Rice growers with small, wet or terraced plots can't drive a sprayer into the crop, and spraying from a knapsack is slow and exposes the worker. They need a battery-powered four-rotor spraying drone, flown from a hand transmitter.

We are a specialist maker selling through farm dealers. The dealer sets up the craft and repairs it with hand tools. Propellers, tank and landing gear must come off without opening the electronics bay.

One person fills the craft at the field's edge, often on a sloping bund. Between plots it travels on a small pick-up, folded without tools. It gets wet with its own spray, fertiliser salts and rinsing water every working day.

| Need | Target or limit |
|---|---|
| Output | 100 a year |
| Liquid carried | 10 litres |
| Full thrust | 115 N a rotor; in all at least 1.6 times the loaded weight |
| Battery supply, to suit dealers' chargers | 44.4 V nominal |
| Power in loaded hover | 2,900 W |
| Flight on one charge | 0.18 h |
| Spray | about 2 l/min at 3 bar |
| Treated strip, flying 2 m above the crop | at least 3 m |
| Mass with battery, tank empty | at most 17.5 kg |
| Size ready to fly, over the rotor tips | at most 2.3 m |
| Size folded | at most 0.9 x 0.9 x 0.9 m |
| Standing | on a 15 degree slope without tipping |
| Landing gear | loaded weight on any one corner, no lasting bend |
| Wet work | daily spray and a rinse with clean water |

The designer's answer:

**What 10 litres asks of the rotors**

I budget 14.4 kg with battery and an empty tank, so take-off is at 24.4 kg, or 239 N. Each rotor hovers at 60 N and has 115 N at full thrust.

The 2.3 m limit bounds the propeller. With the motors 650 mm from the centre, neighbours stand 919 mm apart. Blades reaching 376 mm make a 752 mm disc, leave 167 mm between discs and measure 2.05 m over opposite tips.

A direct-drive motor of 120 rpm/V gives 0.08 N m an ampere: 2.4 N m at 30 A for continuous work and 4 N m at 50 A. Full thrust takes 4 N m at 4,300 rpm. Hover takes 4 x 60/115 = 2.1 N m, inside the continuous rating. The shaft runs in two 6901 bearings and needs no reducer.

**Keeping the liquid in the middle**

A tank behind the frame would be easy to lift off. Its 98 N would sit about 250 mm off centre and give 24.5 N m. The rear rotors would then hover at 73 N and 2.5 N m, above their rating. So the tank hangs centrally under the frame and drains from its middle.

It is a 352 mm square box on a funnel. The box holds about 10.5 litres before its grooves are taken out, and the funnel adds over 4, so 10 litres leaves air above. The tank can therefore be overfilled, and the pilot has to measure. The filler stands 302 mm behind the centre, clear of the rotor discs.

At 100 a year, rotomoulding in HDPE suits this hollow shape. It asks for drafted columns, even walls and room for scatter. Neck and outlet are turned from HDPE and spin welded on.

**Folding arms that thrust holds shut**

Arms could fold sideways along the frame. From hinge to rotor is 419 mm, though, and the hinges are only 327 mm apart along a side, so each motor would overrun the next hinge. The arms fold down instead, by 86.8 degrees, until a rubber pad meets the skid.

Thrust then closes the joint. At full thrust it makes 115 N x 0.419 m = 48 N m. If the socket bears only at its lowest edge, 16 mm above the pin, that is 3.0 kN. The 6 mm hardened pin sees 54 MPa in double shear, but up to 1.5 kN x 8.75 mm = 13 N m in bending. That gives about 630 MPa, so its hardness and its fatigue life in salt spray have to be worked out. A sprung latch holds the arm on the ground. Its 35 degree ramp rides over a dowel that leans 2 degrees, so the arm's weight draws the hook shut.

The arm is a 30 x 1 mm tube in 7075. Where it leaves the socket the moment is 115 N x 0.359 m = 41 N m, which gives 65 MPa. Its 28 mm bore passes the supply plug. The arm rises 6 degrees, and a wedge stands the motor upright again.

The blades fold too. At 4,300 rpm a 62 g blade, with its centre of mass taken at 143 mm, pulls 0.062 x 450² x 0.143 = 1.8 kN. An 8 mm steel sleeve carries it, clamped between hub and top plate.

**A frame of sheet, fittings from solid**

Two 1.5 mm aluminium plates, 61 mm apart, are tied by corner roots, posts and spacers. Carbon would save about 0.4 kg on the plates and 0.16 kg on the arm tubes. The mass limit allows aluminium, but hover misses its power target, so carbon has to be considered again together with the larger propellers.

Plates, walls and decks are laser-cut. Roots, sockets, motor mounts and hubs are milled: a few hundred of each a year suits bar stock better than dies, and lets me change them. Bores and slits must be reachable by straight tools. The canopy is vacuum-formed ASA with drafted sides.

**Legs that don't yield at the top**

With the loaded weight on one toe, the lever to the leg's top is 157 mm, so the moment is 239 x 0.157 = 38 N m. A 16 x 1.5 mm tube in 6061 sees 165 MPa. Welded there, the metal would soften to about 115 MPa and bend. I bond a 7075 plug into each leg instead. Its stud reaches through the lower plate and, by a spacer, supports itself on the upper one. The welds sit lower, where the stress is about 85 MPa.

The skids touch the ground at four points, about 405 x 414 mm apart.

**Spraying across the full rotor width**

Nozzles under the motors would span 0.92 m, and their hoses would have to cross the arm hinges. Two separate booms put the outer tips 1.67 m apart, level with the outer edges of the rotor discs. Four 120 degree tips of size 015 pass about 0.6 l/min each at 3 bar. A bought diaphragm pump, rated at 3.5 l/min and 4.8 bar, feeds them, and the flight controller sets the dose by the pump's speed.

The booms are 20 x 1 mm aluminium tube. They fold up 75 degrees and are pinned at both ends of travel. Under a knock from above or below, each rail clamp with its two M3 screws slips at roughly 5 N m, far below the boom's bending strength of about 65 N m away from its slots. A knock from the front finds no such give, so a joint that yields that way has to be added.

**Two hundred amperes beside a compass**

Two bought 6-cell packs in series give 44.4 V and 14 Ah, or 622 Wh. Hover draws 65 A at the 2,900 W target, and 77 A at the 3.4 kW worked out below. Four motors at 50 A draw 200 A, against 210 A from the packs and 220 A for the plugs. The plus lead's run to the isolator and its run back are tied together to limit their field at the compass.

An isolator key outside the canopy cuts every drive. Each arm is to have a 60 A fuse on the board; these fuses aren't in the model yet. A fuse in the main path stops all four rotors, but a dead short does that anyway and can start a fire. Each pack is therefore bought with a 250 A fuse inside its case, at the root of the plus lead, since the short leads under the canopy have no room for one. It carries the 200 A, clears only such a short and is rated to break the 50.4 V of both packs when full. The speed controllers sit in the motor mounts, on covers that serve as heat sinks.

Arm leads have a slack bow in the frame for the fold. An 8 mm hose feeds the pump; 6 mm hoses run inside the booms and hang in loops long enough for their travel.

**Building it and taking it apart**

The landing gear is welded and coated, then the plugs are bonded in and the pump is hung. Tank, lower frame with its board, and top plate follow. Arms are built aside and pinned on, then the booms. The battery tray closes the hatch once the wiring below it is plugged in.

Propellers are balanced aside and screwed on through their top plates. Leg bolts come out from above and tank bolts from below, with the frame shut.

**Check against the brief**

- Output, 100 a year: met by the processes chosen. Cost: not costed.
- Liquid, 10 litres: met on level ground, but missed on a 15 degree slope with the tail downhill. There the liquid rises at the filler by 302 x tan 15 = 81 mm and runs out of the open neck, so the tail has to point uphill for filling. The neck must rise above that level, with a vent to it from the tank's front top; its height has to be worked out.
- Thrust: 4 x 115 / 239 = 1.9 times the loaded weight by calculation; to be tested on a stand.
- Supply, 44.4 V: met.
- Hover power: the shafts take 4 x 1.8 kW x (60/115)^1.5 = 2.7 kW, so 2,900 W allows only 7 % for losses. At 15.7 kg empty the shafts alone would take 2.9 kW. Motors and controllers usually lose about 15 %, so hover at that weight takes about 2.9 / 0.85 = 3.4 kW: missed by calculation. At equal thrust the power falls as the propeller widens, so discs of about 752 x 3.4 / 2.9 = 882 mm are needed, within the 2.3 m limit but only 37 mm apart; that gap, motors to match and the folded fit have to be worked out, then tested.
- Flight: 622 Wh x 0.85 / 2,900 W = 0.18 h, but only if hover stays within 2,900 W. At 3.4 kW it is 0.16 h: missed until the propellers change; to be tested.
- Spray rate at 3 bar: too high by calculation; to be tested. The four tips pass 2.4 l/min there, a fifth above the 2 asked, so smaller tips are needed unless the buyer, still to be asked, accepts it. The pump has to show that it holds the pressure at that flow, or give way to a larger one.
- Treated strip, 3 m: to be tested.
- Mass: met at 14.4 kg. The finished craft may come to about 15.7 kg, partly through its aluminium plates and tubes. That is still inside the limit; to be weighed.
- Size ready to fly: met, 2.05 m.
- Size folded, without tools: met, about 0.75 x 0.75 x 0.77 m. The arm ends then hang only about 13 mm above the floor. Nothing holds the folded arms on a rough road yet; a strap has to be added.
- Slope: met. Even with the centre of mass as high as the frame's top, it tips at 21 degrees.
- Weight on one corner: not shown. The tube's top sees 165 MPa against a yield of about 240, and the plug's stud 277, with its bolt tightened to 6 kN, against about 480. The welds see 85 against 115, but the metal is soft for about 30 mm above them. There, at 15.7 kg empty, 252 N x 0.103 m gives about 115 MPa: no margin, so the leg needs a thicker wall, or the cross tubes' share has to be worked out.
- Removal with the bay shut: met for propellers, tank and landing gear. With hand tools the dealer can also change booms and pump, and with the bay open the arms, but not the gear's welded tubes.
- Wet work: to be tested. The motors are open at their side vents, so they are bought with sealed stainless bearings and with coated windings and iron. The bay is open too, at the roots' cable ways and the drains, and its board and plugs are bare: a coating and sealed plugs have to be added.

Other risks stay open, and the buyer hasn't yet been asked about them. The gear has no damper, so a hard landing can still bend it. One failed rotor brings the craft down. The flight controller therefore keeps it below 5 m/s and inside a fence 5 m high, and stops all drives once it leans past 60 degrees. If the other three rotors push at full thrust for half a second before that, the empty craft gains 3 x 115 / 14.4 x 0.5 = 12 m/s and comes down up to about 25 m away on level ground. Down terraces that fall by 15 degrees it flies on for about 2.15 s at 13.5 m/s, after 4.6 m under thrust, and lands about 34 m away. So in flight the pilot and everyone else stay 40 m outside the fence; the cut-out is to be tested. No flow meter confirms the dose.

The model that follows has neither the higher neck with its vent nor the larger propellers with their motors yet, and both hold up its release. So do the other changes called for above, which it lacks too.

design.py (build123d, millimetres) builds the pieces and their assembly, and ends with product, the parts list, where each made piece names the folder of its shop programs. Its other words: bodies: what moves as one, the first standing still; joins: how the copies of a body hold; joints: a tree, each at 0 in the pose drawn; stops: copies that meet at the end of a range; springs: their two ends; cables: drawn only; order: each copy with the way it comes from, and how far; show: about six seconds of the product at work; in_place: wound, tied or threaded where it sits; carries: the load of its use; yearly: how many are made in a year; spec: the ratings, loads, sizes and flows of such a product; drives: what moves each axis; tools: tool points with their payload; balances: it walks, flies, swims or balances. Part 1 of 4:

FILE: design.py
"""Four-rotor crop sprayer, 10 litres. The booms lie along x; the tail, with the filler neck, points to -y."""
import functools
import math

from build123d import *


CLEAR = {3: 3.4, 4: 4.5, 5: 5.5, 6: 6.6}  # clearance holes
PITCH = {3: 0.5, 4: 0.7, 5: 0.8, 6: 1.0}
COUNTERBORE_D, LEAD_IN, SLIT, WAVE_T = 6, 0.5, 1, 0.5
RUBBER_GRIP = 0.6  # a rubber bush with one lip is so much larger than its hole, and closes by that when pushed in

# Frame
FRAME_Z, FRAME_H, FRAME_W, CORNER_R = 464, 64, 352, 223
PLATE_T, WALL_T = 1.5, 1.5
FRAME_TOP, BAY_Z, BAY_H = FRAME_Z + FRAME_H, FRAME_Z + PLATE_T, FRAME_H - 2 * PLATE_T
CORNERS = (45, 135, 225, 315)
WALL_END = CORNER_R * math.sqrt(2) - FRAME_W / 2
WALL_SCREW_IN, WALL_SCREW_Z, WALL_PORT, LAMP_Z = 6, (11, 53), (90, 36), 32
GROMMET_HOLE, GROMMET_BORES, LAMP_D, LAMP_LEADS, PEM_D = 14, (7, 4), 5, 4, 4.2  # each lead's plug passes the bare hole, and the slit grommet follows
POST_OUT, POST_SIDE, POST_END, POST_AF, POST_THREADS = 154, 58, 62, 10, (15, 11)
SIDE_POSTS = [(sx * POST_OUT, sy * POST_SIDE) for sx in (1, -1) for sy in (1, -1)]
END_POSTS = [(sx * POST_END, sy * POST_OUT) for sx in (1, -1) for sy in (1, -1)]
POSTS = SIDE_POSTS + END_POSTS
STUD_D, SPACER_D, SPACER_SPIGOT, SPACER_SPIGOT_L, SPACER_PLAY, SPACER_BORE_L = 12, 16, 8, 1.2, 0.2, 57
STANDOFF_D, STANDOFF_THREAD, STANDOFFS = 8, 11, [(sx * 68, sy * 45) for sx in (1, -1) for sy in (1, -1)]
HATCH, HATCH_R, HATCH_GASKET_T, DRAIN_D, DRAIN_R = (108, 144), 10, 1, 5, 135

# Hinge root and latch: x runs out from the root's face, z up from the frame's underside.
ROOT_L, ROOT_W, ROOT_WALL, ROOT_FRONT, ROOT_SLAB, WING_FLANK, WING_L, WING_R = 47, 31, 2.5, 5, 7, 12.5, 15, 8.5
ROOT_FRONT_SCREWS, ROOT_REAR_SCREWS, ROOT_THREAD, WALL_THREAD = [(-6, 19), (-6, -19)], [(-42, 10), (-42, -10)], 10, 8
ROOT_SCREWS = ROOT_FRONT_SCREWS + ROOT_REAR_SCREWS
ROOT_WINDOW, POCKET_R, TUNNEL_R, CABLE_WAY_D, CABLE_WAY_Z = (32, 28), 5.5, 6.5, 24, 42
PIVOT, PIVOT_D, LUG_R, LUG_W = (8.3, 11), 6, 8, 24
ARM_FOLD, HEEL_FOLD, HEEL = 86.8, 90, (5, 9.3)  # the folded arm lies with its pad on the skid's toe; the heel stops it only when the landing gear is off
BUSH_D, BUSH_L, BUSH_FLANGE_D, BUSH_FLANGE_T, BUSH_GRIP, BUSH_PLAY = 8, 11, 12, 0.9, 0.08, 0.12  # the bore closes by the grip when pressed
PIN_AF, PIN_HEAD, PIN_THREAD, PIN_PLAY, PIN_SHORT, PIN_RELIEF = 10, 3, 9, 0.03, 0.6, 1
LATCH_AT, LATCH_PIN_D, LATCH_PIN_L, LATCH_PLAY, LATCH_W, LATCH_LIFT = (-32, 69), 4, 18, 0.1, 10, 12
LATCH_TAIL, LATCH_FRONT, LATCH_TOP, LATCH_WINDOW_TO, LATCH_WINDOW_TOP = 14, 46, 17, 17, 4
LATCH_NOSE, LATCH_BEAK_TOP, LATCH_RAMP = 53, 4, 35  # so flat a ramp rides over the pin even when dry and gritty
EAR_R, EAR_GAP, CLIP_D, CLIP_GROOVE, CLIP_T, CLIP_PLAY = 4.5, 10.4, 7, 3.2, 0.6, 0.2  # DIN 6799 3.2
CATCH_X, CATCH_D, CATCH_L, CATCH_SEAT, CATCH_GRIP, CATCH_NOTCH = 7, 6, 16, 9, 0.03, 7.2
ARM_PLAY = 0.3  # degrees from hanging on the hook up to the stop, so that the hook always drops in
CATCH_OVER, CATCH_LEAN = 2, 2  # the pin leans toward the hook and bears only at its top, above the latch's pivot, so the arm's weight draws the latch shut
SPRING_BACK, SPRING_D, SPRING_POCKET, SPRING_WIRE, SPRING_COILS, SPRING_L, SPRING_FREE = 9.5, 5, 5.5, 0.7, 9, 14, 17.5

# Arm: x runs along the tube, from the root's face.
ARM_Z, ARM_RISE, ARM_D, ARM_FROM, ARM_L, ARM_BORE = 45, 6, 30, 14, 356, 30.1
ARM_WALL = 1
SOCKET_L, SOCKET_W, CHEEK_GAP, CHEEK_L, SOCKET_CABLE_D, SOCKET_CABLE_Z = 68, 35, 26, 38, 20, -3.5
SOCKET_CLAMP, CROSS_BOLT_IN, CROSS_BOLT_HOLE = (46, -21), 7, 3.2
SOCKET_SAW_D, SOCKET_SAW_X = 80, 22  # the slit runs to the floor of the bore, so the screw can draw the socket shut on the tube
MOTOR_R = 650
MOUNT_FROM, SLEEVE_L, MOUNT_L, MOUNT_W, MOUNT_H, BULGE_D = 312, 60, 163, 46, 34, 56
MOUNT_WALL, MOUNT_ROOF, MOUNT_POCKET_R, MOUNT_CABLE_D, SLEEVE_FLANGE, SLEEVE_SAW_D = 2.5, 3.5, 13, 24, 4, 40
SLEEVE_SCREWS = [(x, y) for x in (14, 24, 34, 44) for y in (19, -19)]
COVER_SCREWS, COVER_THREAD = [(x, y) for x in (SLEEVE_L + 4, MOUNT_L - 4) for y in (19, -19)], 8
WEDGE_D, WEDGE_BORE, SPOT_FACE_D = 54, 24, 8
PHASE_SLOT, PHASE_X = (16, 8), -19  # way for the motor's leads and their plugs
ESC, ESC_X, ESC_SCREWS, ESC_HUMP = (70, 36, 15), 104, (-28, 28), (12, 8)
BULLET_D, BULLET_L, BULLET_SLEEVE, BULLET_Y, BULLET_Z = 3.5, 8, (4.6, 10), (4.5, 9.5, 14.5), 19  # plugs of the motor's three leads
FOLD_PAD, FOLD_PAD_X, LOOM_SLEEVE_D = (20, MOUNT_W, 4), 145.5, 9.5

# Motor and propeller: z runs up from the motor's underside.
MOTOR_Z, MOTOR_D, MOTOR_H, MOTOR_FOOT_D, MOTOR_DISH_H, BELL_TOP_T, VENT_H = 577, 92, 46, 66, 9, 5.5, 3
MOTOR_PCD, MOTOR_THREAD, PROP_PCD, PROP_PILOT_D = 40, 11, 23, 10  # 4 x M4 motor base, 4 x M3 propeller seat
STATOR_D, STATOR_H, STATOR_Z, STATOR_SLOTS, COIL_END, MAGNETS, MOTOR_TUBE_D, STATOR_GRIP = 81, 18, 16, 36, 3, 42, 30, 0.03  # 8318 outrunner
SHAFT_D, BEARING_D, BEARING_W, BEARING_Z, BEARING_GRIP = 12, 24, 6, (6, 32), 0.006  # 6901
HUB_L, HUB_W, HUB_D, HUB_T, HUB_SEAT, HUB_PLATE_T, BLADE_BOLT_R = 66, 24, 40, 12, 4.8, 3, 21
HUB_ACCESS_D = 6.5  # the hub screws and their key pass the plate
BLADE_L, BLADE_ROOT_H, BLADE_WASHER_D, BLADE_WASHER_T = 355, 13, 22, 1
BLADE_SLEEVE_D, BLADE_SLEEVE_BORE, BLADE_PLAY, BLADE_SPRING_GAP = 8, 5.1, 0.1, 0.7
BLADE_ROWS = [(6, 18, 10, 0, 0), (18, 21, 9, 6, 0), (34, 29, 7, 15, 0), (58, 47, 5.5, 20, 0.5), (90, 61, 4.6, 18, 1), (135, 60, 4, 14, 2), (190, 52, 3.3, 11, 3),
              (250, 42, 2.6, 9, 4), (305, 31, 2, 8, 5), (338, 22, 1.6, 7, 5.5), (BLADE_L, 10, 1, 7, 6)]  # from the bolt, chord, thickness, pitch angle, rise
PROP_ANGLES, SPINS = (92, 6, 24, 69), (1, -1, 1, -1)  # spin: 1 is anticlockwise from above
BLADE_FOLD = (-138.8, 144.2)  # until it meets the other blade's root

# Tank
TANK_W, TANK_R, TANK_WALL, TANK_GAP, TANK_SHOULDER, TANK_FLOOR, TANK_FLOOR_W, TANK_FLOOR_R = FRAME_W, 50, 2.5, 3.4, 368, 287, 110, 25
TANK_TOP, TANK_EDGE_R, TANK_SHOULDER_R, TANK_ROOT_R = FRAME_Z - TANK_GAP, 6, 12, 3.5
RIM_Z, GROOVE_W, GROOVE_IN = 440, 32, 152.5
COLUMN, COLUMN_DRAFT = (19, 15.5), 1.5  # long toward the tank's middle: 2.5 each way for the moulding's scatter and for swelling in the sun
TANK_PANEL, TANK_PANEL_PITCH, TANK_PANEL_DEPTH = 128, 148, 4  # four, sunk into the top to stiffen it
TANK_PAD_D, TANK_PAD_T, SLEEVE_D, SLEEVE_WALL, TANK_WASHER_T = 28, 4, 14, 3, 2
FILLER_Y, DUCT_W, DUCT_TOP, DUCT_UNDER = -302, 68, (433, 442), (387, 421)  # heights at the tank's face and at the neck
NECK_D, NECK_PITCH, NECK_THREAD, NECK_FOOT, NECK_TOP, MOUTH_D = 60, 3, 14.5, 447, 463, 46  # M60 x 3 for the cap
NECK_PILOT_D, OUTLET_PILOT_D, OUTLET_FLANGE_D, OUTLET_FLANGE_T, PILOT_PLAY = 50, 17, 28, 3, 0.2  # spin-welded fittings
CAP_D, CAP_H, CAP_TOP_T, LINER_T, GASKET_T = 69, 20, 2.5, 3, 2
CAP_RELIEF = 4  # plain mouth, so that the cap meets its gasket well before the end of the neck's thread
OUTLET_D, OUTLET_PITCH, OUTLET_Z, OUTLET_BORE, ELBOW_Z = 20, 1.5, 272, 13, 258  # M20 x 1.5
STRAINER_D, STRAINER_L, STRAINER_WINDOW = 12, 47, (5, 40)  # it stands 28 above the tank's floor

# Landing gear
LEG_D, LEG_WALL, KNEE_Z, BEND_R = 16, 1.5, 331, 50
LEG_LEAN, LEG_SPLAY, ARCH_ANGLE, ARCH_R = 8.5, 37.5, 7, 1300
PLUG_FLANGE_D, PLUG_FLANGE_T, PLUG_IN, PLUG_PLAY, PLUG_THREAD, STUD_L, LEG_WASHER_T = 22, 3, 40, 0.2, 15, 58, 1.6
RAIL_D, RAIL_WALL, RAIL_Z, CROSS_Z, COPE_SHORT = 15, 1.5, 117, 233, 4
WELD_VENT_D = 3
PUMP_PLATE_W, PUMP_PLATE_T, PUMP_PLATE_WINDOW, PUMP_PLATE_WINDOWS = 84, 2, (52, 44), (-96, 96)
OUTLET_WINDOW, OUTLET_WINDOW_Y = (56, 76), 24  # elbow and strainer come out downward through it

# Boom: x runs along the tube, from the point under the rail.
BOOM_D, BOOM_RISE, BOOM_DROP, BOOM_FROM, BOOM_TO, BOOM_FOLD, BOOM_BORE = 20, 17.5, 27, -36, 644, 75, 20.1
BOOM_WALL = 1
BOOM_SLOTS, BOOM_SLOT = (110, 572), (30, 9)
BOOM_PIVOT, BOOM_PIN_D, FORK_R, FORK_GAP, TONGUE_W, TONGUE_R, FORK_CORNER_R = (25, 19.5), 5, 7, 10.3, 10, 12, 4
LOCK_R, LOCK_ANGLE, LOCK_BOSS_R, LOCK_HOLE = 8.5, 42, 5.5, 4.1  # the index plunger's place from the pivot
PLUNGER_PIN_D, PLUNGER_THREAD, PLUNGER_AF, PLUNGER_L, PLUNGER_STROKE, PLUNGER_KNOB = 4, 6.5, 7, 9, 5, (12, 8)  # index plunger M6
CLAMP_L, CLAMP_W, SPINE_TOP, CLAMP_SCREW_X, CLAMP_CAP_H, CLAMP_CAP_SEAT = 34, 24, 16, 12, 11, 5.5
RING_D, RING_L, RINGS, RING_EAR_W, RING_EAR_H, RING_SCREW_Z = 25, 12, (-29, 17), 10, 19, -14.5
NOZZLE_X, NOZZLE_BODY_D, NOZZLE_STEM_D, NOZZLE_STEM_Z, NOZZLE_INLET_Z = (50, 654), 34, 18, -44, 25
NOZZLE_LUG, NOZZLE_SCREWS = 10, ((0, -17), (-24, -15))  # clamp screws of the inner and the outer body
NOZZLE_CAP_D, NOZZLE_CAP_H, NOZZLE_CAP_TOP, TIP_FLANGE_D = 30, 25, -31, 15  # the flange of the usual flat-fan tip
HOSE_D, FEED_D, TEE_ARM, TEE_COLLAR_D, ELBOW_L = 6, 8, 17, 13, 24
MAIN_TEE, RAIL_TEES = (88, 20, 214), (32, -143)  # a tee is tied to each side rail, so far along it

# Pump: y runs along its shaft.
PUMP_Z, PUMP_MOTOR_D, PUMP_W, PUMP_PORT_X = 190, 38, 44, 36
PUMP_STACK = (-92, -88, -40, -20, -18, -12, 2)  # end cap, motor, crank room, diaphragm, valve plate, head
PUMP_SCREWS = [(sx * 17, sz * 17) for sx in (1, -1) for sz in (1, -1)]
PUMP_FEET, BOBBIN_D, BOBBIN_H = [(sx * 32, y) for sx in (1, -1) for y in (-60, -18)], 15, 15

# Canopy: z runs up from the top plate.
SKIRT, SKIRT_R, SKIRT_H, SKIRT_EDGE_R, SKIRT_GAP, CANOPY_WALL = (152, 340), 20, 11, 3.5, 1.3, 1.7
SKIRT_GASKET_T, SKIRT_GASKET_W, SKIRT_GASKET_OUT = 2, 4.5, 2
CANOPY_ROWS = [(-160, 68, 112), (-122, 68, 112), (-100, 68, 111), (-82, 68, 105), (-64, 68, 96), (-44, 68, 92), (20, 68, 92),
               (80, 68, 92), (105, 68, 91), (126, 67, 87), (160, 65, 78)]  # along, half width, height
CANOPY_END_R, CANOPY_FULL, CANOPY_DRAFT, CANOPY_END_DRAW = 40, 7, 3, 0.9  # the ends are drawn thinner than the rest
LOUVRE, LOUVRE_Z = (72, 4), (38, 54, 70)
MEMBRANE, MEMBRANE_T = (82, 46), 0.4
CANOPY_POST_D, CANOPY_POST_STUD, CANOPY_HOLE, KNOB_NECK, KNOB_D, KNOB_H, GROMMET_LIP = 8, 9, 7, 4, 5.2, 4, 1.5

# Battery and avionics
PACK, PACK_R, PACK_GAP, PACK_Y = (58, 200, 75), 7, 0.4, 8
TRAY_L, TRAY_T, TRAY_LIP, TRAY_EAR, PACK_PAD_T, LIP_TAPE_H = 203, 1.5, 14, 12, 2, 11
STRAP_W, STRAP_T, STRAP_Y, STRAP_BACK, STRAP_LUG, STRAP_SLOT, STRAP_SLOT_Z = 20, 1.2, (-76, 76), 45, (30, 16), (24, 3), 9.5
MAIN, MAIN_PINS, MAIN_SCREWS, MAIN_H, MAIN_GRIP, PLUG_GRIP, MAIN_LEAD_D = (32, 16), 15, 44, 12, 16, 0.02, 7.5  # 220 A socket for 6 AWG
MAIN_AT, KEY_LOOP = [(30, 131), (-30, 142), (125, 0)], (26, 18, 3)  # sockets for the left pack, the right pack and the isolator key
PLUS_SIDES = (-1, -1, 1)  # side of each socket's plus pin along x; so turned, the packs' leads offset the field of those under the plate
PLUS_WAY, LEAD_TIE_X = ((20.5, 41), (54, MAIN_LEAD_D), (105, MAIN_LEAD_D)), 68  # the plus lead keeps by the leads that carry its current back, which spares the compass
TERMINAL, TERMINALS, TERMINAL_THREAD, TERMINAL_PINS, TERMINAL_HOLE = (16, 16, 9), ((22, 0), (0, 22)), 8.5, (2.54, 2.54, 5, 5), 1.6  # M6, plus and minus; pitches and counts of their pins
LUG_PALM, LUG_BARREL, LUG_NECK = (13, 2.5), (9, 16), 11  # tube lug for 16 mm2
PUMP_CONTROLLER, PUMP_CONTROLLER_AT, PUMP_CONTROLLER_SCREWS = (34, 56, 16), (112, -50), (-20, 20)
PUMP_CONNECTOR, TIE_W, TIE_T, LEG_TIE_Z = (11, 40), 3.6, 1, 280
BOARD, BOARD_R, BOARD_T, BOARD_LIFT, BOARD_HOLES = (120, 120), 5, 2, 10, [(sx * 54, sy * 22) for sx in (1, -1) for sy in (1, -1)]
XT60, XT60_R, XT60_PINS, XT60_NOSE, XT60_GRIP, POWER_HOLE, SIGNAL_AT = (16, 8, 12), 62, 7.2, 7, 6, 4.5, (56, 16)  # XT60 board socket
XH2, XH3, VH2, GH8, JST_NOSE, JST_GRIP, VH_PINS, VH_HOLE = (7.4, 5.8, 7), (9.9, 5.8, 7), (7.9, 8.5, 10), (13.3, 4.3, 4.2), 3, 3, 3.96, 1.7  # JST board sockets
LOOM_PLUG, PULSE_PLUG, SUPPLY_PLUGS, LAMP_PLUGS = (-8, -54), (35, -13), ((12, -53), (47, -12)), ((0, -40), (13, 54))
DECK, DECK_Y, DECK_PITCH, DECK_POSTS = (84, 48), -121, 35, [(sx * 37, sy * 19) for sx in (1, -1) for sy in (1, -1)]
CONTROLLER, POWER_MODULE, RECEIVER, PUCK, TAPE_T, LOOM_X = (56, 40, 16), (30, 28, 13), (32, 26, 13), (50, 14), 1, 48


def sin(a):
    return math.sin(math.radians(a))


def cos(a):
    return math.cos(math.radians(a))


def tan(a):
    return math.tan(math.radians(a))


def turned(point, angle, about=(0, 0)):
    return (about[0] + point[0] * cos(angle) - point[1] * sin(angle), about[1] + point[0] * sin(angle) + point[1] * cos(angle))


def ring_of(diameter):
    return [turned((diameter / 2, 0), a) for a in CORNERS]


def tangent(point, centre, radius, side):
    """Where a line from the point touches the circle."""
    dx, dy = point[0] - centre[0], point[1] - centre[1]
    return turned((radius, 0), math.degrees(math.atan2(dy, dx) + side * math.acos(radius / math.hypot(dx, dy))), centre)


def eased(rows, at):
    """The rows' other columns where the first is at, on smooth curves that never overshoot."""
    k = max(i for i, row in enumerate(rows[:-1]) if row[0] <= at or i == 0)
    rates = [[(v - u) / (b[0] - a[0]) for u, v in zip(a[1:], b[1:])] for a, b in zip(rows, rows[1:])]
    slopes = [rates[0], *([2 * p * q / (p + q) if p * q > 0 else 0 for p, q in zip(a, b)] for a, b in zip(rates, rates[1:])), rates[-1]]
    run = rows[k + 1][0] - rows[k][0]
    t = (at - rows[k][0]) / run
    return [a + (b - a) * t * t * (3 - 2 * t) + run * t * (1 - t) * ((1 - t) * p - t * q) for a, b, p, q in zip(rows[k][1:], rows[k + 1][1:], slopes[k], slopes[k + 1])]


def near(shapes, *points):
    return [min(shapes, key=lambda s: (s.center() - Vector(p)).length) for p in points]


def drill_depth(size, thread):
    return thread + 3 * PITCH[size]


def tapped(size, thread, at, along):
    """Cuts a blind tapped hole: the thread at its major diameter, the tap drill beyond it, and the drill's point."""
    core, deep = (size - PITCH[size]) / 2, drill_depth(size, thread)
    section = Face(Wire.make_polygon([(0, 0, -1), (size / 2, 0, -1), (size / 2, 0, thread), (core, 0, thread), (core, 0, deep), (0, 0, deep + core * tan(31))]))
    add(Plane(at, z_dir=along) * Solid.revolve(section, 360, Axis.Z), mode=Mode.SUBTRACT)


def bored(diameter, depth, at, along, lead_in=0, mode=Mode.SUBTRACT):
    """Cuts a flat-bottomed hole, with a lead-in if one is given."""
    r = diameter / 2
    mouth = [(r + lead_in, 0, 0), (r, 0, lead_in)] if lead_in else [(r, 0, 0)]
    section = Face(Wire.make_polygon([(0, 0, 0), *mouth, (r, 0, depth), (0, 0, depth)]))
    add(Plane(at, z_dir=along) * Solid.revolve(section, 360, Axis.Z), mode=mode)


def boss(diameter, length, at, along):
    bored(diameter, length, at, along, mode=Mode.ADD)


def turned_piece(*profile):
    """A solid of revolution about z, from (radius, z) corners."""
    with BuildPart() as piece:
        with BuildSketch(Plane.XZ):
            Polygon(*profile, align=None)
        revolve(axis=Axis.Z)
    return piece.part


def ring(outside, bore, length):
    return turned_piece((bore / 2, 0), (outside / 2, 0), (outside / 2, length), (bore / 2, length))


LOW, HIGH = (Align.CENTER, Align.CENTER, Align.MIN), (Align.CENTER, Align.CENTER, Align.MAX)
X, Y, Z = Vector(1, 0, 0), Vector(0, 1, 0), Vector(0, 0, 1)


# Frame


def at_corners(points):
    return [turned((CORNER_R + x, y), a) for a in CORNERS for x, y in points]


def plate_outline():
    with BuildSketch() as outline:
        Rectangle(FRAME_W, FRAME_W)
        chamfer(outline.vertices(), FRAME_W / 2 - WALL_END)
        with Locations(*at_corners(ROOT_SCREWS), *STANDOFFS):
            Circle(CLEAR[4] / 2, mode=Mode.SUBTRACT)
    return outline.sketch


def make_bottom_plate():
    outline = plate_outline()
    with BuildPart() as plate:
        extrude(outline, PLATE_T)
        with Locations(*END_POSTS):
            Hole(CLEAR[6] / 2)
        with Locations(*SIDE_POSTS):
            Hole((STUD_D + SPACER_PLAY) / 2)
        with Locations(*[(PUMP_CONTROLLER_AT[0], PUMP_CONTROLLER_AT[1] + y) for y in PUMP_CONTROLLER_SCREWS]):
            Hole(CLEAR[3] / 2)
        with Locations(*BOARD_HOLES):
            Hole(PEM_D / 2)
        with PolarLocations(DRAIN_R, 4):
            Hole(DRAIN_D / 2)
    return plate.part


def make_top_plate():
    """Each latch spring stands in a slot, along which its foot follows the lifting latch."""
    outline = plate_outline()
    with BuildPart() as plate:
        extrude(outline, PLATE_T)
        with BuildSketch():
            with Locations((0, PACK_Y)):
                RectangleRounded(*HATCH, HATCH_R)
            with PolarLocations(CORNER_R + LATCH_AT[0], 4, CORNERS[0]):
                RectangleRounded(2 * EAR_R + 1, LATCH_PIN_L + 1, 0.75)
                with Locations((-SPRING_BACK / 2, 0)):
                    SlotCenterToCenter(SPRING_BACK, SPRING_POCKET)
            with Locations(*MAIN_AT):
                RectangleRounded(MAIN[0] + 0.6, MAIN[1] + 0.6, 1)
        extrude(amount=PLATE_T, mode=Mode.SUBTRACT)
        with Locations(*END_POSTS):
            Hole(CLEAR[4] / 2)
        with Locations(*SIDE_POSTS):
            Hole((SPACER_SPIGOT + SPACER_PLAY) / 2)
        with Locations(*[(x, DECK_Y + y) for x, y in DECK_POSTS], *[(x + s * MAIN_SCREWS / 2, y) for x, y in MAIN_AT for s in (1, -1)]):
            Hole(CLEAR[3] / 2)
        with Locations((LOOM_X, DECK_Y), (-LOOM_X, DECK_Y)):
            Hole(GROMMET_HOLE / 2)
    return plate.part


def wall(hole_at, hole_d):
    """A flat wall of the frame; y runs up from the frame's underside."""
    with BuildPart() as piece:
        with Locations((0, FRAME_H / 2)):
            Box(2 * WALL_END, BAY_H, WALL_T, align=LOW)
        with Locations(*[(s * (WALL_END - WALL_SCREW_IN), z) for s in (1, -1) for z in WALL_SCREW_Z]):
            Hole(CLEAR[3] / 2)
        with Locations(hole_at):
            Hole(hole_d / 2)
    return piece.part


def make_side_wall():
    return wall((-WALL_PORT[0], WALL_PORT[1]), GROMMET_HOLE)


def make_end_wall():
    return wall((0, LAMP_Z), LAMP_D + 0.2)


def make_post():
    """Long nut for each tank bolt: it ties the two plates together."""
    with BuildPart() as post:
        with BuildSketch():
            RegularPolygon(POST_AF / 2, 6, major_radius=False)
        extrude(amount=BAY_H)
        tapped(6, POST_THREADS[0], (0, 0, 0), Z)
        tapped(4, POST_THREADS[1], (0, 0, BAY_H), -Z)
    return post.part


def make_leg_spacer():
    """Takes the leg's stud, and its thick end bears the leg bolt. Its spigot sits in the top plate and keeps it in place, so tank and landing gear come off with the frame shut."""
    bore, hole, spigot, outer, top = (STUD_D + SPACER_PLAY) / 2, CLEAR[6] / 2, SPACER_SPIGOT / 2, SPACER_D / 2, BAY_H + SPACER_SPIGOT_L
    return turned_piece((bore, 0), (outer, 0), (outer, BAY_H), (spigot, BAY_H), (spigot, top), (hole, top), (hole, SPACER_BORE_L + (bore - hole) * tan(31)), (bore, SPACER_BORE_L))


def make_standoff():
    with BuildPart() as standoff:
        Cylinder(STANDOFF_D / 2, BAY_H, align=LOW)
        chamfer(standoff.edges().filter_by(GeomType.CIRCLE), LEAD_IN)
        tapped(4, STANDOFF_THREAD, (0, 0, 0), Z)
        tapped(4, STANDOFF_THREAD, (0, 0, BAY_H), -Z)
    return standoff.part


# Arm hinge

FLANK_Y = (FRAME_W / 2 - WALL_T) * math.sqrt(2) - CORNER_R
ROOT_TOP = FRAME_H - PLATE_T


def wall_holes():
    """Mouth and direction of the root's four holes for the wall screws."""
    run = (WALL_T + WALL_SCREW_IN) * cos(45)
    return [(Vector(-run, s * (FLANK_Y + run), z), Vector(-1, -s, 0).normalized()) for s in (1, -1) for z in WALL_SCREW_Z]


def make_root():
    tip = (-WING_FLANK * cos(45), FLANK_Y + WING_FLANK * cos(45))
    half = [(0, FLANK_Y), tip, (-WING_L, tip[1] - WING_L - tip[0]), (-WING_L, ROOT_W / 2), (-ROOT_L, ROOT_W / 2)]
    chin, brow = (0, PLATE_T), PIVOT[1] + LUG_R
    with BuildPart() as root:
        with BuildSketch(Plane.XY.offset(PLATE_T)) as plan:
            Polygon(*half, *[(x, -y) for x, y in half[::-1]], align=None)
            fillet(near(plan.vertices(), (-WING_L, ROOT_W / 2), (-WING_L, -ROOT_W / 2)), WING_R)
        extrude(amount=BAY_H)
        with BuildSketch(Plane.XZ):
            with BuildLine():
                under = tangent(chin, PIVOT, LUG_R, 1)
                Polyline((0, brow + POCKET_R), chin, under)
                ThreePointArc(under, (PIVOT[0] + LUG_R, PIVOT[1]), (PIVOT[0], brow))
                Line((PIVOT[0], brow), (POCKET_R, brow))
                RadiusArc((POCKET_R, brow), (0, brow + POCKET_R), POCKET_R)
            make_face()
        extrude(amount=LUG_W / 2, both=True)
        with BuildSketch(Plane.XZ.offset(EAR_GAP / 2), Plane.XZ.offset(-LATCH_PIN_L / 2)):
            with Locations((LATCH_AT[0], (LATCH_AT[1] + ROOT_TOP) / 2)):
                SlotCenterToCenter(LATCH_AT[1] - ROOT_TOP, 2 * EAR_R, rotation=90)
        extrude(amount=(LATCH_PIN_L - EAR_GAP) / 2)
        with BuildSketch(Plane.YZ.offset(-ROOT_L)):
            with Locations((0, FRAME_H / 2)):
                RectangleRounded(ROOT_W - 2 * ROOT_WALL, BAY_H - 2 * ROOT_SLAB, TUNNEL_R)
        extrude(amount=ROOT_L - ROOT_FRONT, mode=Mode.SUBTRACT)
        with BuildSketch(Plane.XZ):
            with Locations((-ROOT_FRONT - ROOT_WINDOW[0] / 2, FRAME_H / 2)):
                RectangleRounded(*ROOT_WINDOW, POCKET_R)
        extrude(amount=ROOT_L, both=True, mode=Mode.SUBTRACT)
        bored(CABLE_WAY_D, ROOT_FRONT, (0, 0, CABLE_WAY_Z), -X)
        for s in (1, -1):
            bored(BUSH_D, LUG_W / 2, (PIVOT[0], s * LUG_W / 2, PIVOT[1]), Y * -s, LEAD_IN)
        bored(LATCH_PIN_D, LATCH_PIN_L, (LATCH_AT[0], -LATCH_PIN_L / 2, LATCH_AT[1]), Y)
        for z, way in ((PLATE_T, Z), (ROOT_TOP, -Z)):
            for x, y in ROOT_FRONT_SCREWS:
                tapped(4, ROOT_THREAD, (x, y, z), way)
            for x, y in ROOT_REAR_SCREWS:
                bored(4, ROOT_SLAB + TUNNEL_R, (x, y, z), way)
        for mouth, way in wall_holes():
            tapped(3, WALL_THREAD, mouth, way)
    return root.part


def make_bush():
    """Its flange lies on z = 0, its shank below; the socket's cheek keeps it from working out."""
    bore, seat = (PIVOT_D + BUSH_PLAY) / 2, (BUSH_D + BUSH_GRIP) / 2
    return turned_piece((bore, -BUSH_L), (seat - LEAD_IN, -BUSH_L), (seat, LEAD_IN - BUSH_L), (seat, 0), (BUSH_FLANGE_D / 2, 0), (BUSH_FLANGE_D / 2, BUSH_FLANGE_T), (bore, BUSH_FLANGE_T))


PIN_GRIP = SOCKET_W - PIN_SHORT
PIN_PROFILE = [(2, -PIN_GRIP - PIN_THREAD), (2.5, LEAD_IN - PIN_GRIP - PIN_THREAD), (2.5, -PIN_GRIP), ((PIVOT_D - PIN_PLAY) / 2 - 0.2, -PIN_GRIP),
               ((PIVOT_D - PIN_PLAY) / 2, -PIN_GRIP + LEAD_IN), ((PIVOT_D - PIN_PLAY) / 2, 0)]


def make_hinge_pin():
    """Shoulder bolt, hardened and ground, M5 at the end; its head bears on z = 0, and a round relief lies under it."""
    with BuildPart() as pin:
        with BuildSketch(Plane.XZ):
            Polygon((0, PIN_PROFILE[0][1]), *PIN_PROFILE, (0, 0), align=None)
            with Locations((PIN_PROFILE[-1][0], -PIN_RELIEF / 2)):
                Circle(PIN_RELIEF / 2, mode=Mode.SUBTRACT)
        revolve(axis=Axis.Z)
        with BuildSketch():
            RegularPolygon(PIN_AF / 2, 6, major_radius=False)
        extrude(amount=PIN_HEAD)
    return pin.part


LATCH_DROP = LATCH_AT[1] - FRAME_H
SPRING_SEAT = SPRING_L - LATCH_DROP - PLATE_T


def make_latch():
    """Lifted by its beak, whose ramp rides over the catch pin. The foot lies on the top plate; the tail meets the plate when the hook is free."""
    tail = (-LATCH_TAIL, (LATCH_TAIL * sin(LATCH_LIFT) - LATCH_DROP) / cos(LATCH_LIFT))
    hook = CATCH_X - LATCH_AT[0] + CATCH_D / 2
    lip = (hook + 1, 0.3 - LATCH_DROP)
    beak = [(LATCH_NOSE, lip[1] + (LATCH_NOSE - lip[0]) * tan(LATCH_RAMP)), (LATCH_NOSE, LATCH_BEAK_TOP), (LATCH_FRONT, LATCH_BEAK_TOP)]
    with BuildPart() as latch:
        with BuildSketch(Plane.XZ) as side:
            Polygon(tail, tangent(tail, (0, 0), EAR_R, 1), (EAR_R, 0), (EAR_R, LATCH_WINDOW_TOP), (LATCH_WINDOW_TO, LATCH_WINDOW_TOP), (LATCH_WINDOW_TO, -LATCH_DROP),
                    (hook - 1, -LATCH_DROP), (hook - 1, lip[1]), lip, *beak, (LATCH_FRONT, LATCH_TOP), (-LATCH_TAIL, LATCH_TOP), align=None)
            fillet(near(side.vertices(), (EAR_R, LATCH_WINDOW_TOP), (LATCH_WINDOW_TO, LATCH_WINDOW_TOP), beak[2]), 3)
            fillet(side.vertices().group_by(Axis.Y)[-1], 1.5)
            Circle(EAR_R)
            with Locations((hook - CATCH_NOTCH / 2, CATCH_OVER + 0.5 - LATCH_DROP)):
                SlotCenterToCenter(2 * LATCH_DROP, CATCH_NOTCH, rotation=90, mode=Mode.SUBTRACT)
            Circle((LATCH_PIN_D + LATCH_PLAY) / 2, mode=Mode.SUBTRACT)
        extrude(amount=LATCH_W / 2, both=True)
        bored(SPRING_POCKET, SPRING_L, (-SPRING_BACK, 0, SPRING_SEAT), -Z)
    return latch.part


def clevis_pin(diameter, length):
    """Its head bears on z = 0; the groove takes an E-clip."""
    head, shank, groove, start = diameter / 2 + 1, (diameter - PIN_PLAY) / 2, CLIP_GROOVE / 2, length + CLIP_PLAY
    end = start + CLIP_T + 0.05
    return turned_piece((0, -1), (head, -1), (head, 0), (shank, 0), (shank, start), (groove, start), (groove, end), (shank, end), (shank, end + 0.8), (shank - 0.4, end + 1.2), (0, end + 1.2))


def make_catch_pin():
    """Hardened dowel, pressed into the socket."""
    with BuildPart() as pin:
        Cylinder(CATCH_D / 2, CATCH_L, align=LOW)
        chamfer(pin.edges().filter_by(GeomType.CIRCLE), LEAD_IN)
    return pin.part


def make_latch_spring():
    return ring(SPRING_D, SPRING_D - 2 * SPRING_WIRE, SPRING_L)


# Arm


def on_arm(x, z):
    """A point of the hinge's side view, measured along and across the rising arm."""
    return turned((x, z - ARM_Z), -ARM_RISE)


SOCKET_PIVOT = on_arm(*PIVOT)
UPRIGHT, CATCH_WAY = [Vector(sin(a), 0, cos(a)) for a in (ARM_RISE, ARM_RISE + CATCH_LEAN)]
CATCH_FOOT = on_arm(CATCH_X - CATCH_L * sin(CATCH_LEAN), LATCH_AT[1] + CATCH_OVER - CATCH_L * cos(CATCH_LEAN))
SOCKET_SAW_Z = 1 - ARM_D / 2 - SOCKET_SAW_D / 2


def make_socket():
    half = SOCKET_W / 2
    heel = [on_arm(*turned((-PIVOT[0], -drop), HEEL_FOLD, PIVOT)) for drop in HEEL]
    butt = on_arm(*turned((-PIVOT[0], 2 * LUG_R), -ARM_PLAY, PIVOT))  # thrust presses it on the root's face
    with BuildPart() as socket:
        with BuildSketch(Plane.XZ):
            Polygon((butt[0] + (half - butt[1]) * tan(ARM_RISE + ARM_PLAY), half), butt, tangent(butt, SOCKET_PIVOT, LUG_R, 1), tangent(heel[0], SOCKET_PIVOT, LUG_R, -1), *heel, (SOCKET_L, -half), (SOCKET_L, half), align=None)
            with Locations(SOCKET_PIVOT):
                Circle(LUG_R)
        extrude(amount=half, both=True)
        with BuildSketch(Plane.YZ):
            with Locations((0, -SOCKET_L / 2)):
                SlotCenterToCenter(SOCKET_L, SOCKET_W, rotation=90)
        extrude(amount=SOCKET_L + 1, both=True, mode=Mode.INTERSECT)
        with BuildSketch(Plane.XY.offset(-half)):
            RectangleRounded(2 * CHEEK_L, CHEEK_GAP, POCKET_R)
        extrude(amount=-SOCKET_W, mode=Mode.SUBTRACT)
        bored(ARM_BORE, SOCKET_L - ARM_FROM, (SOCKET_L, 0, 0), -X, LEAD_IN)
        bored(SOCKET_CABLE_D, 2 * ARM_FROM, (ARM_FROM, 0, SOCKET_CABLE_Z), -X)
        with BuildSketch(Plane.XZ):
            with Locations((SOCKET_SAW_X + SOCKET_L / 2, SOCKET_SAW_Z)):
                SlotCenterToCenter(SOCKET_L, SOCKET_SAW_D)
        extrude(amount=SLIT / 2, both=True, mode=Mode.SUBTRACT)
        bored(PIVOT_D, SOCKET_W, (SOCKET_PIVOT[0], -half, SOCKET_PIVOT[1]), Y)
        bored(CROSS_BOLT_HOLE, SOCKET_W, (SOCKET_L - CROSS_BOLT_IN, -half, 0), Y)
        bored(CLEAR[4], half, (SOCKET_CLAMP[0], 0, SOCKET_CLAMP[1]), Y)
        bored(4, half, (SOCKET_CLAMP[0], 0, SOCKET_CLAMP[1]), -Y)
        bored(CATCH_D - CATCH_GRIP, CATCH_L, (CATCH_FOOT[0], 0, CATCH_FOOT[1]), CATCH_WAY)
    return socket.part


ARM_BOLTS = (SOCKET_L - CROSS_BOLT_IN, MOUNT_FROM + CROSS_BOLT_IN)


def make_arm_tube():
    with BuildPart() as tube:
        with BuildSketch(Plane.YZ.offset(ARM_FROM)):
            Circle(ARM_D / 2)
            Circle(ARM_D / 2 - ARM_WALL, mode=Mode.SUBTRACT)
        extrude(amount=ARM_L)
        for x in ARM_BOLTS:
            bored(CROSS_BOLT_HOLE, 2 * ARM_D, (x, -ARM_D, 0), Y)
    return tube.part


MOTOR_X = (MOTOR_R - CORNER_R) / cos(ARM_RISE) + MOUNT_H / 2 * tan(ARM_RISE) - MOUNT_FROM
WEDGE_T = MOTOR_Z - FRAME_Z - ARM_Z - (MOTOR_R - CORNER_R) * tan(ARM_RISE) - MOUNT_H / 2 / cos(ARM_RISE)
MOUNT_BORE_L = ARM_FROM + ARM_L - MOUNT_FROM
SLEEVE_SAW = (MOUNT_BORE_L - 15, ARM_D / 2 - 1 + SLEEVE_SAW_D / 2)


def motor_seats():
    """Where the four upright motor screws bear under the mount's sloping roof."""
    return [Vector(MOTOR_X + x / cos(ARM_RISE), y, MOUNT_H / 2) - UPRIGHT * (MOUNT_ROOF - LEAD_IN) for x, y in ring_of(MOTOR_PCD)]


def mount_outline():
    with BuildSketch() as outline:
        with Locations(((SLEEVE_L + MOUNT_L) / 2, 0)):
            Rectangle(MOUNT_L - SLEEVE_L, MOUNT_W)
        fillet(outline.vertices().group_by(Axis.X)[-1], 2)
        with Locations((MOTOR_X, 0)):
            Circle(BULGE_D / 2)
        fillet(outline.vertices().filter_by(lambda v: abs(v.X - MOTOR_X) < BULGE_D / 2 and abs(abs(v.Y) - MOUNT_W / 2) < 0.01), 10)
    return outline.sketch


def make_mount():
    outline, flange = mount_outline(), (MOUNT_W / 2, SLEEVE_FLANGE)
    blend = tangent(flange, (0, 0), MOUNT_H / 2, 1)
    with BuildPart() as mount:
        extrude(outline, MOUNT_H / 2, both=True)
        with BuildSketch(Plane.YZ):
            Circle(MOUNT_H / 2)
            Polygon(*[(sx * y, sy * z) for sx, sy in ((1, 1), (-1, 1), (-1, -1), (1, -1)) for y, z in (flange, blend)[::sx * sy]], align=None)
        extrude(amount=SLEEVE_L)
        with BuildSketch(Plane.XY.offset(-MOUNT_H / 2)):
            with Locations(((SLEEVE_L + MOUNT_L) / 2, 0)):
                RectangleRounded(MOUNT_L - SLEEVE_L - 2 * MOUNT_WALL, MOUNT_W - 2 * MOUNT_WALL, MOUNT_POCKET_R)
            with Locations((MOTOR_X, 0)):
                Circle(BULGE_D / 2 - MOUNT_WALL)
        extrude(amount=MOUNT_H - MOUNT_ROOF, mode=Mode.SUBTRACT)
        with BuildSketch():
            with Locations((MOTOR_X + PHASE_X, 0)):
                SlotOverall(*PHASE_SLOT, rotation=90)
        extrude(amount=MOUNT_H, mode=Mode.SUBTRACT)
        bored(ARM_BORE, MOUNT_BORE_L, (0, 0, 0), X, LEAD_IN)
        bored(MOUNT_CABLE_D, MOUNT_POCKET_R, (MOUNT_BORE_L, 0, 0), X)
        with BuildSketch():
            with Locations(*[(SLEEVE_SAW[0] - SLEEVE_L / 2, s * SLEEVE_SAW[1]) for s in (1, -1)]):
                SlotCenterToCenter(SLEEVE_L, SLEEVE_SAW_D)
        extrude(amount=SLIT / 2, both=True, mode=Mode.SUBTRACT)
        for x, y in SLEEVE_SCREWS:
            bored(COUNTERBORE_D, MOUNT_H, (x, y, SLEEVE_FLANGE), Z)
            bored(CLEAR[3], SLEEVE_FLANGE, (x, y, 0), Z)
            bored(3, MOUNT_H, (x, y, 0), -Z)
        for x, y in COVER_SCREWS:
            tapped(3, COVER_THREAD, (x, y, -MOUNT_H / 2), Z)
        for seat in motor_seats():
            bored(CLEAR[4], 2 * MOUNT_ROOF, seat, UPRIGHT)
            bored(SPOT_FACE_D, 2, seat, -UPRIGHT)
        bored(CROSS_BOLT_HOLE, MOUNT_W, (CROSS_BOLT_IN, -MOUNT_W / 2, 0), Y)
    return mount.part


def make_mount_cover():
    """Shuts the mount and is the speed controller's heat sink."""
    outline = mount_outline()
    with BuildPart() as cover:
        extrude(outline, PLATE_T)
        with Locations(*COVER_SCREWS, *[(ESC_X + x, 0) for x in ESC_SCREWS]):
            Hole(CLEAR[3] / 2)
    return cover.part


def make_fold_pad():
    """Buffer under the mount's tip, where the folded arm meets the skid."""
    with BuildPart() as pad:
        with BuildSketch():
            RectangleRounded(*FOLD_PAD[:2], 1)
        extrude(amount=FOLD_PAD[2])
    return pad.part


def make_wedge():
    """Stands the motor upright on the rising arm; its top is z = 0."""
    with BuildPart() as wedge:
        Cylinder(WEDGE_D / 2, 2 * WEDGE_T, align=HIGH)
        split(bisect_by=Plane((0, 0, -WEDGE_T), z_dir=(-sin(ARM_RISE), 0, cos(ARM_RISE))))
        with BuildSketch():
            Circle(WEDGE_BORE / 2)
            with Locations((PHASE_X, 0)):
                SlotOverall(*PHASE_SLOT, rotation=90)
            with Locations(*ring_of(MOTOR_PCD)):
                Circle(CLEAR[4] / 2)
        extrude(amount=-2 * WEDGE_T, mode=Mode.SUBTRACT)
    return wedge.part


def make_lead_grommet():
    """Lines the way of the motor's leads through mount, wedge and motor base; its collar sits in the wedge, under z = 0."""
    collar = WEDGE_T - (PHASE_X + PHASE_SLOT[1]) * tan(ARM_RISE)
    with BuildPart() as grommet:
        with BuildSketch():
            SlotOverall(*PHASE_SLOT, rotation=90)
        extrude(amount=-collar)
        with BuildSketch(Plane.XY.offset(3)):
            SlotOverall(PHASE_SLOT[0] - 1.2, PHASE_SLOT[1] - 1.2, rotation=90)
        extrude(amount=-collar - MOUNT_ROOF - 4.5)
        with BuildSketch():
            SlotOverall(PHASE_SLOT[0] - 3, PHASE_SLOT[1] - 3, rotation=90)
        extrude(amount=MOUNT_H, both=True, mode=Mode.SUBTRACT)
    return grommet.part


def make_esc():
    """The hump at its inner end holds the sockets for the motor's three leads."""
    with BuildPart() as esc:
        with BuildSketch():
            RectangleRounded(*ESC[:2], 3)
        extrude(amount=ESC[2])
        with BuildSketch(Plane.XY.offset(ESC[2])):
            with Locations(((ESC_HUMP[0] - ESC[0]) / 2, 0)):
                RectangleRounded(ESC_HUMP[0], ESC[1], 3)
        extrude(amount=ESC_HUMP[1])
        for x in ESC_SCREWS:
            bored(3, 7, (x, 0, 0), Z)
        for y in BULLET_Y:
            bored(BULLET_D, BULLET_L + 1, (ESC_HUMP[0] - ESC[0] / 2, y, BULLET_Z), -X)
    return esc.part


def make_phase_plug():
    """Bullet plug in its sleeve; its shoulder is z = 0."""
    nose, sleeve = (BULLET_D + PLUG_GRIP) / 2, BULLET_SLEEVE[0] / 2
    return turned_piece((0, -BULLET_L), (nose - LEAD_IN, -BULLET_L), (nose, LEAD_IN - BULLET_L), (nose, 0), (sleeve, 0), (sleeve, BULLET_SLEEVE[1]), (0, BULLET_SLEEVE[1]))

# Motor and propeller


def make_motor_base():
    rim, tube, seat, waist, top = MOTOR_D / 2 - 1, MOTOR_TUBE_D / 2, (BEARING_D - BEARING_GRIP) / 2, BEARING_D / 2 - 1.3, BEARING_Z[1] + BEARING_W
    dish = turned_piece((seat + LEAD_IN, 0), (MOTOR_FOOT_D / 2, 0), (rim, MOTOR_DISH_H - 1), (rim, MOTOR_DISH_H), (rim - 2, MOTOR_DISH_H), (MOTOR_FOOT_D / 2 - 1, 2.5), (tube + 1, 2.5),
                        (tube + 1, STATOR_Z), (tube, STATOR_Z), (tube, top), (seat, top), (seat, BEARING_Z[1]), (waist, BEARING_Z[1]), (waist, BEARING_Z[0] + BEARING_W),
                        (seat, BEARING_Z[0] + BEARING_W), (seat, LEAD_IN))
    with BuildPart() as base:
        add(dish)
        for x, y in ring_of(MOTOR_PCD):
            boss(9, MOTOR_THREAD, (x, y, 0), Z)
            bored(4, MOTOR_THREAD, (x, y, 0), Z)
        with BuildSketch():
            with Locations((PHASE_X, 0)):
                SlotOverall(*PHASE_SLOT, rotation=90)
        extrude(amount=3, mode=Mode.SUBTRACT)
    return base.part


def make_motor_stator():
    """Laminated ring with a coil on each tooth."""
    yoke, shoe = STATOR_D / 2 - 12, STATOR_D / 2 - 1.5
    with BuildPart() as stator:
        with BuildSketch(Plane.XY.offset(STATOR_Z)):
            Circle(yoke)
            with PolarLocations(shoe, STATOR_SLOTS):
                Rectangle(STATOR_D / 2 - shoe, 5.6, align=(Align.MIN, Align.CENTER))
            with PolarLocations(yoke - 1, STATOR_SLOTS):
                Rectangle(shoe - yoke + 1, 4.2, align=(Align.MIN, Align.CENTER))
            Circle((MOTOR_TUBE_D - STATOR_GRIP) / 2, mode=Mode.SUBTRACT)
        extrude(amount=STATOR_H)
        with BuildSketch(Plane.XY.offset(STATOR_Z - COIL_END)):
            with PolarLocations(yoke + 1, STATOR_SLOTS):
                Rectangle(shoe - yoke - 1, 4.2, align=(Align.MIN, Align.CENTER))
        extrude(amount=STATOR_H + 2 * COIL_END)
        with BuildSketch(Plane.XY.offset(STATOR_Z + 4)):
            Circle(yoke - 3)
            Circle(MOTOR_TUBE_D / 2 + 2, mode=Mode.SUBTRACT)
        extrude(amount=STATOR_H, mode=Mode.SUBTRACT)
    return stator.part


def make_motor_bell():
    """Steel ring with its magnets, side vents, closed top and shaft. The shaft ends flush with the lower bearing, so its screw clamps the washer on the shaft and not through the balls."""
    outer, under, shaft, shoulder = MOTOR_D / 2, MOTOR_H - BELL_TOP_T, (SHAFT_D + BEARING_GRIP) / 2, BEARING_Z[1] + BEARING_W
    shell = turned_piece((2.5, BEARING_Z[0]), (shaft - LEAD_IN, BEARING_Z[0]), (shaft, BEARING_Z[0] + LEAD_IN), (shaft, shoulder), (shaft + 1.5, shoulder), (shaft + 1.5, under), (outer - 2.5, under),
                         (outer - 2.5, MOTOR_DISH_H + 0.8), (outer - 0.5, MOTOR_DISH_H + 0.8), (outer - 0.5, under), (outer, under), (outer, MOTOR_H - 0.8), (outer - 0.8, MOTOR_H),
                         (PROP_PILOT_D / 2 - 0.02, MOTOR_H), (PROP_PILOT_D / 2 - 0.02, MOTOR_H + 3.5), (PROP_PILOT_D / 2 - LEAD_IN, MOTOR_H + 4), (0, MOTOR_H + 4), (0, BEARING_Z[0] + 12), (2.5, BEARING_Z[0] + 12))
    with BuildPart() as bell:
        add(shell)
        with BuildSketch(Plane.XY.offset(STATOR_Z - 1)):
            with PolarLocations(STATOR_D / 2 + 0.6, MAGNETS):
                Rectangle(3, 5, align=(Align.MIN, Align.CENTER))
        extrude(amount=STATOR_H + 2)
        with BuildSketch(Plane.XY.offset(under - VENT_H)):
            with PolarLocations(outer - 2, 6):
                Rectangle(10, 22)
        extrude(amount=VENT_H, mode=Mode.SUBTRACT)
        for x, y in ring_of(PROP_PCD):
            bored(3, BELL_TOP_T, (x, y, under), Z)
    return bell.part


BLADE_BOLTS = [(BLADE_BOLT_R, 0), (-BLADE_BOLT_R, 0)]


def hub_outline():
    with BuildSketch() as outline:
        SlotOverall(HUB_L, HUB_W)
        Circle(HUB_D / 2)
        fillet(outline.vertices().filter_by(lambda v: abs(math.hypot(v.X, v.Y) - HUB_D / 2) < 0.01), POCKET_R)
    return outline.sketch


def make_hub():
    outline = hub_outline()
    with BuildPart() as hub:
        extrude(outline, HUB_T)
        bored(PROP_PILOT_D, HUB_T, (0, 0, 0), Z, LEAD_IN)
        with Locations(*[(x, y, HUB_T) for x, y in ring_of(PROP_PCD)]):
            CounterBoreHole(CLEAR[3] / 2, COUNTERBORE_D / 2, HUB_T - HUB_SEAT)
        with Locations(*BLADE_BOLTS):
            Hole(5 / 2)
    return hub.part


def make_hub_plate():
    """Open over the hub screws and the pilot, so the propeller is balanced and fitted as a unit."""
    outline = hub_outline()
    with BuildPart() as plate:
        extrude(outline, HUB_PLATE_T)
        Hole(PROP_PILOT_D / 2)
        with Locations(*ring_of(PROP_PCD)):
            Hole(HUB_ACCESS_D / 2)
        with Locations(*BLADE_BOLTS):
            Hole(5.3 / 2)
    return plate.part


def make_blade_washer():
    return ring(BLADE_WASHER_D, BLADE_SLEEVE_D + 3 * BLADE_PLAY, BLADE_WASHER_T)


BLADE_SLEEVE_L = BLADE_ROOT_H + 2 * BLADE_WASHER_T + BLADE_SPRING_GAP


def make_blade_sleeve():
    """Screwed tight between hub and plate, it carries the blade's pull; the blade swings on it under a wave washer."""
    return ring(BLADE_SLEEVE_D, BLADE_SLEEVE_BORE, BLADE_SLEEVE_L)


def aerofoil(x, chord, thick, pitch, rise):
    """A cambered section, its leading edge toward +y; near the root it is an oval."""
    foil, points = min(max(x - BLADE_ROWS[1][0], 0) / 40, 1), []
    for k in range(16):
        back = (1 - cos(k * 22.5)) / 2
        y = chord * (0.5 - 0.15 * foil - back)
        z = thick / 2 * sin(k * 22.5) * (1 + foil * (0.45 - 1.05 * back)) + 0.03 * chord * foil * sin(k * 22.5) ** 2
        points.append(Vector(x, *turned((y, z), pitch, (0, rise))))
    down = Vector(0, *turned((0, -thick / 5), pitch))
    upper = Edge.make_spline(points[:9], [-down, down], parameters=list(range(9)), scale=False)
    return Wire([upper, Edge.make_spline([*points[8:], points[0]], [down, -down], parameters=list(range(9)), scale=False)])


@functools.cache
def make_blade_ccw():
    first, last, count = BLADE_ROWS[0][0], BLADE_ROWS[-1][0], 24
    stations = [first + (last - first) * k / count for k in range(count + 1)]
    with BuildPart() as blade:
        add(Solid.make_loft([aerofoil(x, *eased(BLADE_ROWS, x)) for x in stations]))
        Cylinder(HUB_W / 2, BLADE_ROOT_H)
        Hole((BLADE_SLEEVE_D + BLADE_PLAY) / 2)
    return blade.part


def make_blade_cw():
    with BuildPart() as blade:
        add(mirror(make_blade_ccw(), Plane.XZ, mode=Mode.PRIVATE))
    return blade.part


# Tank


def duct_height(levels, y):
    return levels[0] + (levels[1] - levels[0]) * (y + TANK_W / 2) / (FILLER_Y + TANK_W / 2)


GROOVES = [Rot(0, 0, a) * Pos(GROOVE_IN + GROOVE_W / 2, s * off) for a, off in ((0, POST_SIDE), (90, POST_END)) for s in (1, -1)]
COLUMNS = [Pos(x, y) * Rot(0, 0, math.degrees(math.atan2(y, x))) for x, y in POSTS]


@functools.cache
def tank_body(inset):
    """The tank's outside, or with inset its inside: an upright box on a cone, with grooves, columns and filler duct."""
    slope = math.degrees(math.atan2(TANK_SHOULDER - TANK_FLOOR, (TANK_W - TANK_FLOOR_W) / 2))
    floor, shoulder, top = TANK_FLOOR + inset, TANK_SHOULDER + inset * tan(45 - slope / 2), TANK_TOP - inset
    floor_w = TANK_FLOOR_W - 2 * inset * tan(slope / 2)
    with BuildPart() as duct:
        with BuildSketch(Plane.XY.offset(TANK_FLOOR)):
            with Locations((0, (FILLER_Y - TANK_W / 4) / 2)):
                SlotCenterToCenter(-FILLER_Y - TANK_W / 4, DUCT_W - 2 * inset, rotation=90)
        extrude(amount=TANK_TOP - TANK_FLOOR)
        with BuildSketch(Plane.YZ):
            ends = (FILLER_Y - DUCT_W, 0)
            Polygon(*[(y, duct_height(DUCT_UNDER, y) + inset) for y in ends], *[(y, duct_height(DUCT_TOP, y) - inset) for y in ends[::-1]], align=None)
        extrude(amount=DUCT_W, both=True, mode=Mode.INTERSECT)
        fillet([e for e in duct.edges() if e.bounding_box().size.Y > 1], TANK_EDGE_R + 1 - inset)
        split(bisect_by=Plane.XZ.offset(TANK_W / 2 - 4))
    with BuildPart() as grooves:
        with BuildSketch(Plane.XY.offset(RIM_Z + inset)):
            with PolarLocations(0, 2):
                with Locations(*GROOVES):
                    SlotCenterToCenter(GROOVE_W, GROOVE_W + 2 * inset)
        extrude(amount=TANK_FLOOR - RIM_Z)
        fillet(grooves.edges().group_by(Axis.Z)[-1], TANK_ROOT_R + inset)
    with BuildPart() as tank:
        with BuildSketch(Plane.XY.offset(floor)):
            RectangleRounded(floor_w, floor_w, TANK_FLOOR_R)
        with BuildSketch(Plane.XY.offset(shoulder)) as plan:
            RectangleRounded(TANK_W - 2 * inset, TANK_W - 2 * inset, TANK_R - inset)
        loft(ruled=True)
        extrude(plan.sketch, top - shoulder)
        fillet(tank.edges().filter_by_position(Axis.Z, shoulder - 0.1, shoulder + 0.1), TANK_SHOULDER_R - inset)
        fillet(tank.faces().sort_by(Axis.Z)[-1].edges(), TANK_EDGE_R - inset)
        with BuildSketch(Plane.XY.offset(top)):
            with GridLocations(TANK_PANEL_PITCH, TANK_PANEL_PITCH, 2, 2):
                RectangleRounded(TANK_PANEL + inset, TANK_PANEL + inset, TANK_FLOOR_R)
        extrude(amount=-TANK_PANEL_DEPTH, taper=50, mode=Mode.SUBTRACT)
        add(grooves.part, mode=Mode.SUBTRACT)
        fillet(tank.edges(Select.NEW), TANK_EDGE_R - inset)
        with BuildSketch(Plane.XY.offset(RIM_Z)):
            with Locations(*COLUMNS):
                SlotOverall(COLUMN[0] + 2 * inset, COLUMN[1] + 2 * inset)
        extrude(amount=TANK_TOP - RIM_Z, taper=-COLUMN_DRAFT, mode=Mode.SUBTRACT)
        add(duct.part)
        fillet(tank.edges(Select.NEW), TANK_ROOT_R + inset)
        with Locations((0, FILLER_Y, NECK_FOOT - inset)):
            Cylinder(NECK_D / 2 - inset, NECK_FOOT - DUCT_TOP[1] + 6, align=HIGH)
    return tank.part


def make_tank():
    with BuildPart() as tank:
        add(tank_body(0))
        add(tank_body(TANK_WALL), mode=Mode.SUBTRACT)
        bored(NECK_PILOT_D, 2 * TANK_WALL, (0, FILLER_Y, NECK_FOOT), -Z)
        bored(OUTLET_PILOT_D, 2 * TANK_WALL, (0, 0, TANK_FLOOR), Z)
    return tank.part


def make_filler_neck():
    """Its weld face is z = 0."""
    bore, pilot, outer, top = MOUTH_D / 2, (NECK_PILOT_D - PILOT_PLAY) / 2, NECK_D / 2, NECK_TOP - NECK_FOOT
    return turned_piece((bore, -TANK_WALL), (pilot, -TANK_WALL), (pilot, 0), (outer, 0), (outer, top - 1), (outer - 1, top), (bore, top))


def make_outlet_spigot():
    """Its weld face is z = 0."""
    bore, pilot, outer, end = OUTLET_BORE / 2, (OUTLET_PILOT_D - PILOT_PLAY) / 2, OUTLET_D / 2, OUTLET_Z - TANK_FLOOR
    return turned_piece((bore, end), (outer - 1, end), (outer, end + 1), (outer, -OUTLET_FLANGE_T), (OUTLET_FLANGE_D / 2, -OUTLET_FLANGE_T), (OUTLET_FLANGE_D / 2, 0), (pilot, 0), (pilot, TANK_WALL), (bore, TANK_WALL))


def make_tank_pad():
    return ring(TANK_PAD_D, SLEEVE_D + 0.4, TANK_PAD_T)


def make_tank_sleeve():
    """Takes the bolt's pull, so that the tank's column isn't crushed."""
    return ring(SLEEVE_D, SLEEVE_D - 2 * SLEEVE_WALL, FRAME_Z - RIM_Z)


def make_filler_cap():
    """Its gasket bears on z = 0."""
    with BuildPart() as cap:
        with Locations((0, 0, CAP_TOP_T)):
            Cylinder(CAP_D / 2, CAP_H, align=HIGH)
        fillet(cap.edges().sort_by(Axis.Z)[-1], 1.5)
        with BuildSketch(Plane.XY.offset(CAP_TOP_T)):
            with PolarLocations(CAP_D / 2 + 0.7, 30):
                Circle(1.5)
        extrude(amount=3 - CAP_H, mode=Mode.SUBTRACT)
        bored(NECK_D, CAP_H, (0, 0, 0), -Z)
        bored(NECK_D + 1, CAP_RELIEF, (0, 0, CAP_TOP_T - CAP_H), Z)
        Hole(0.75)  # mouth of the vent valve
    return cap.part
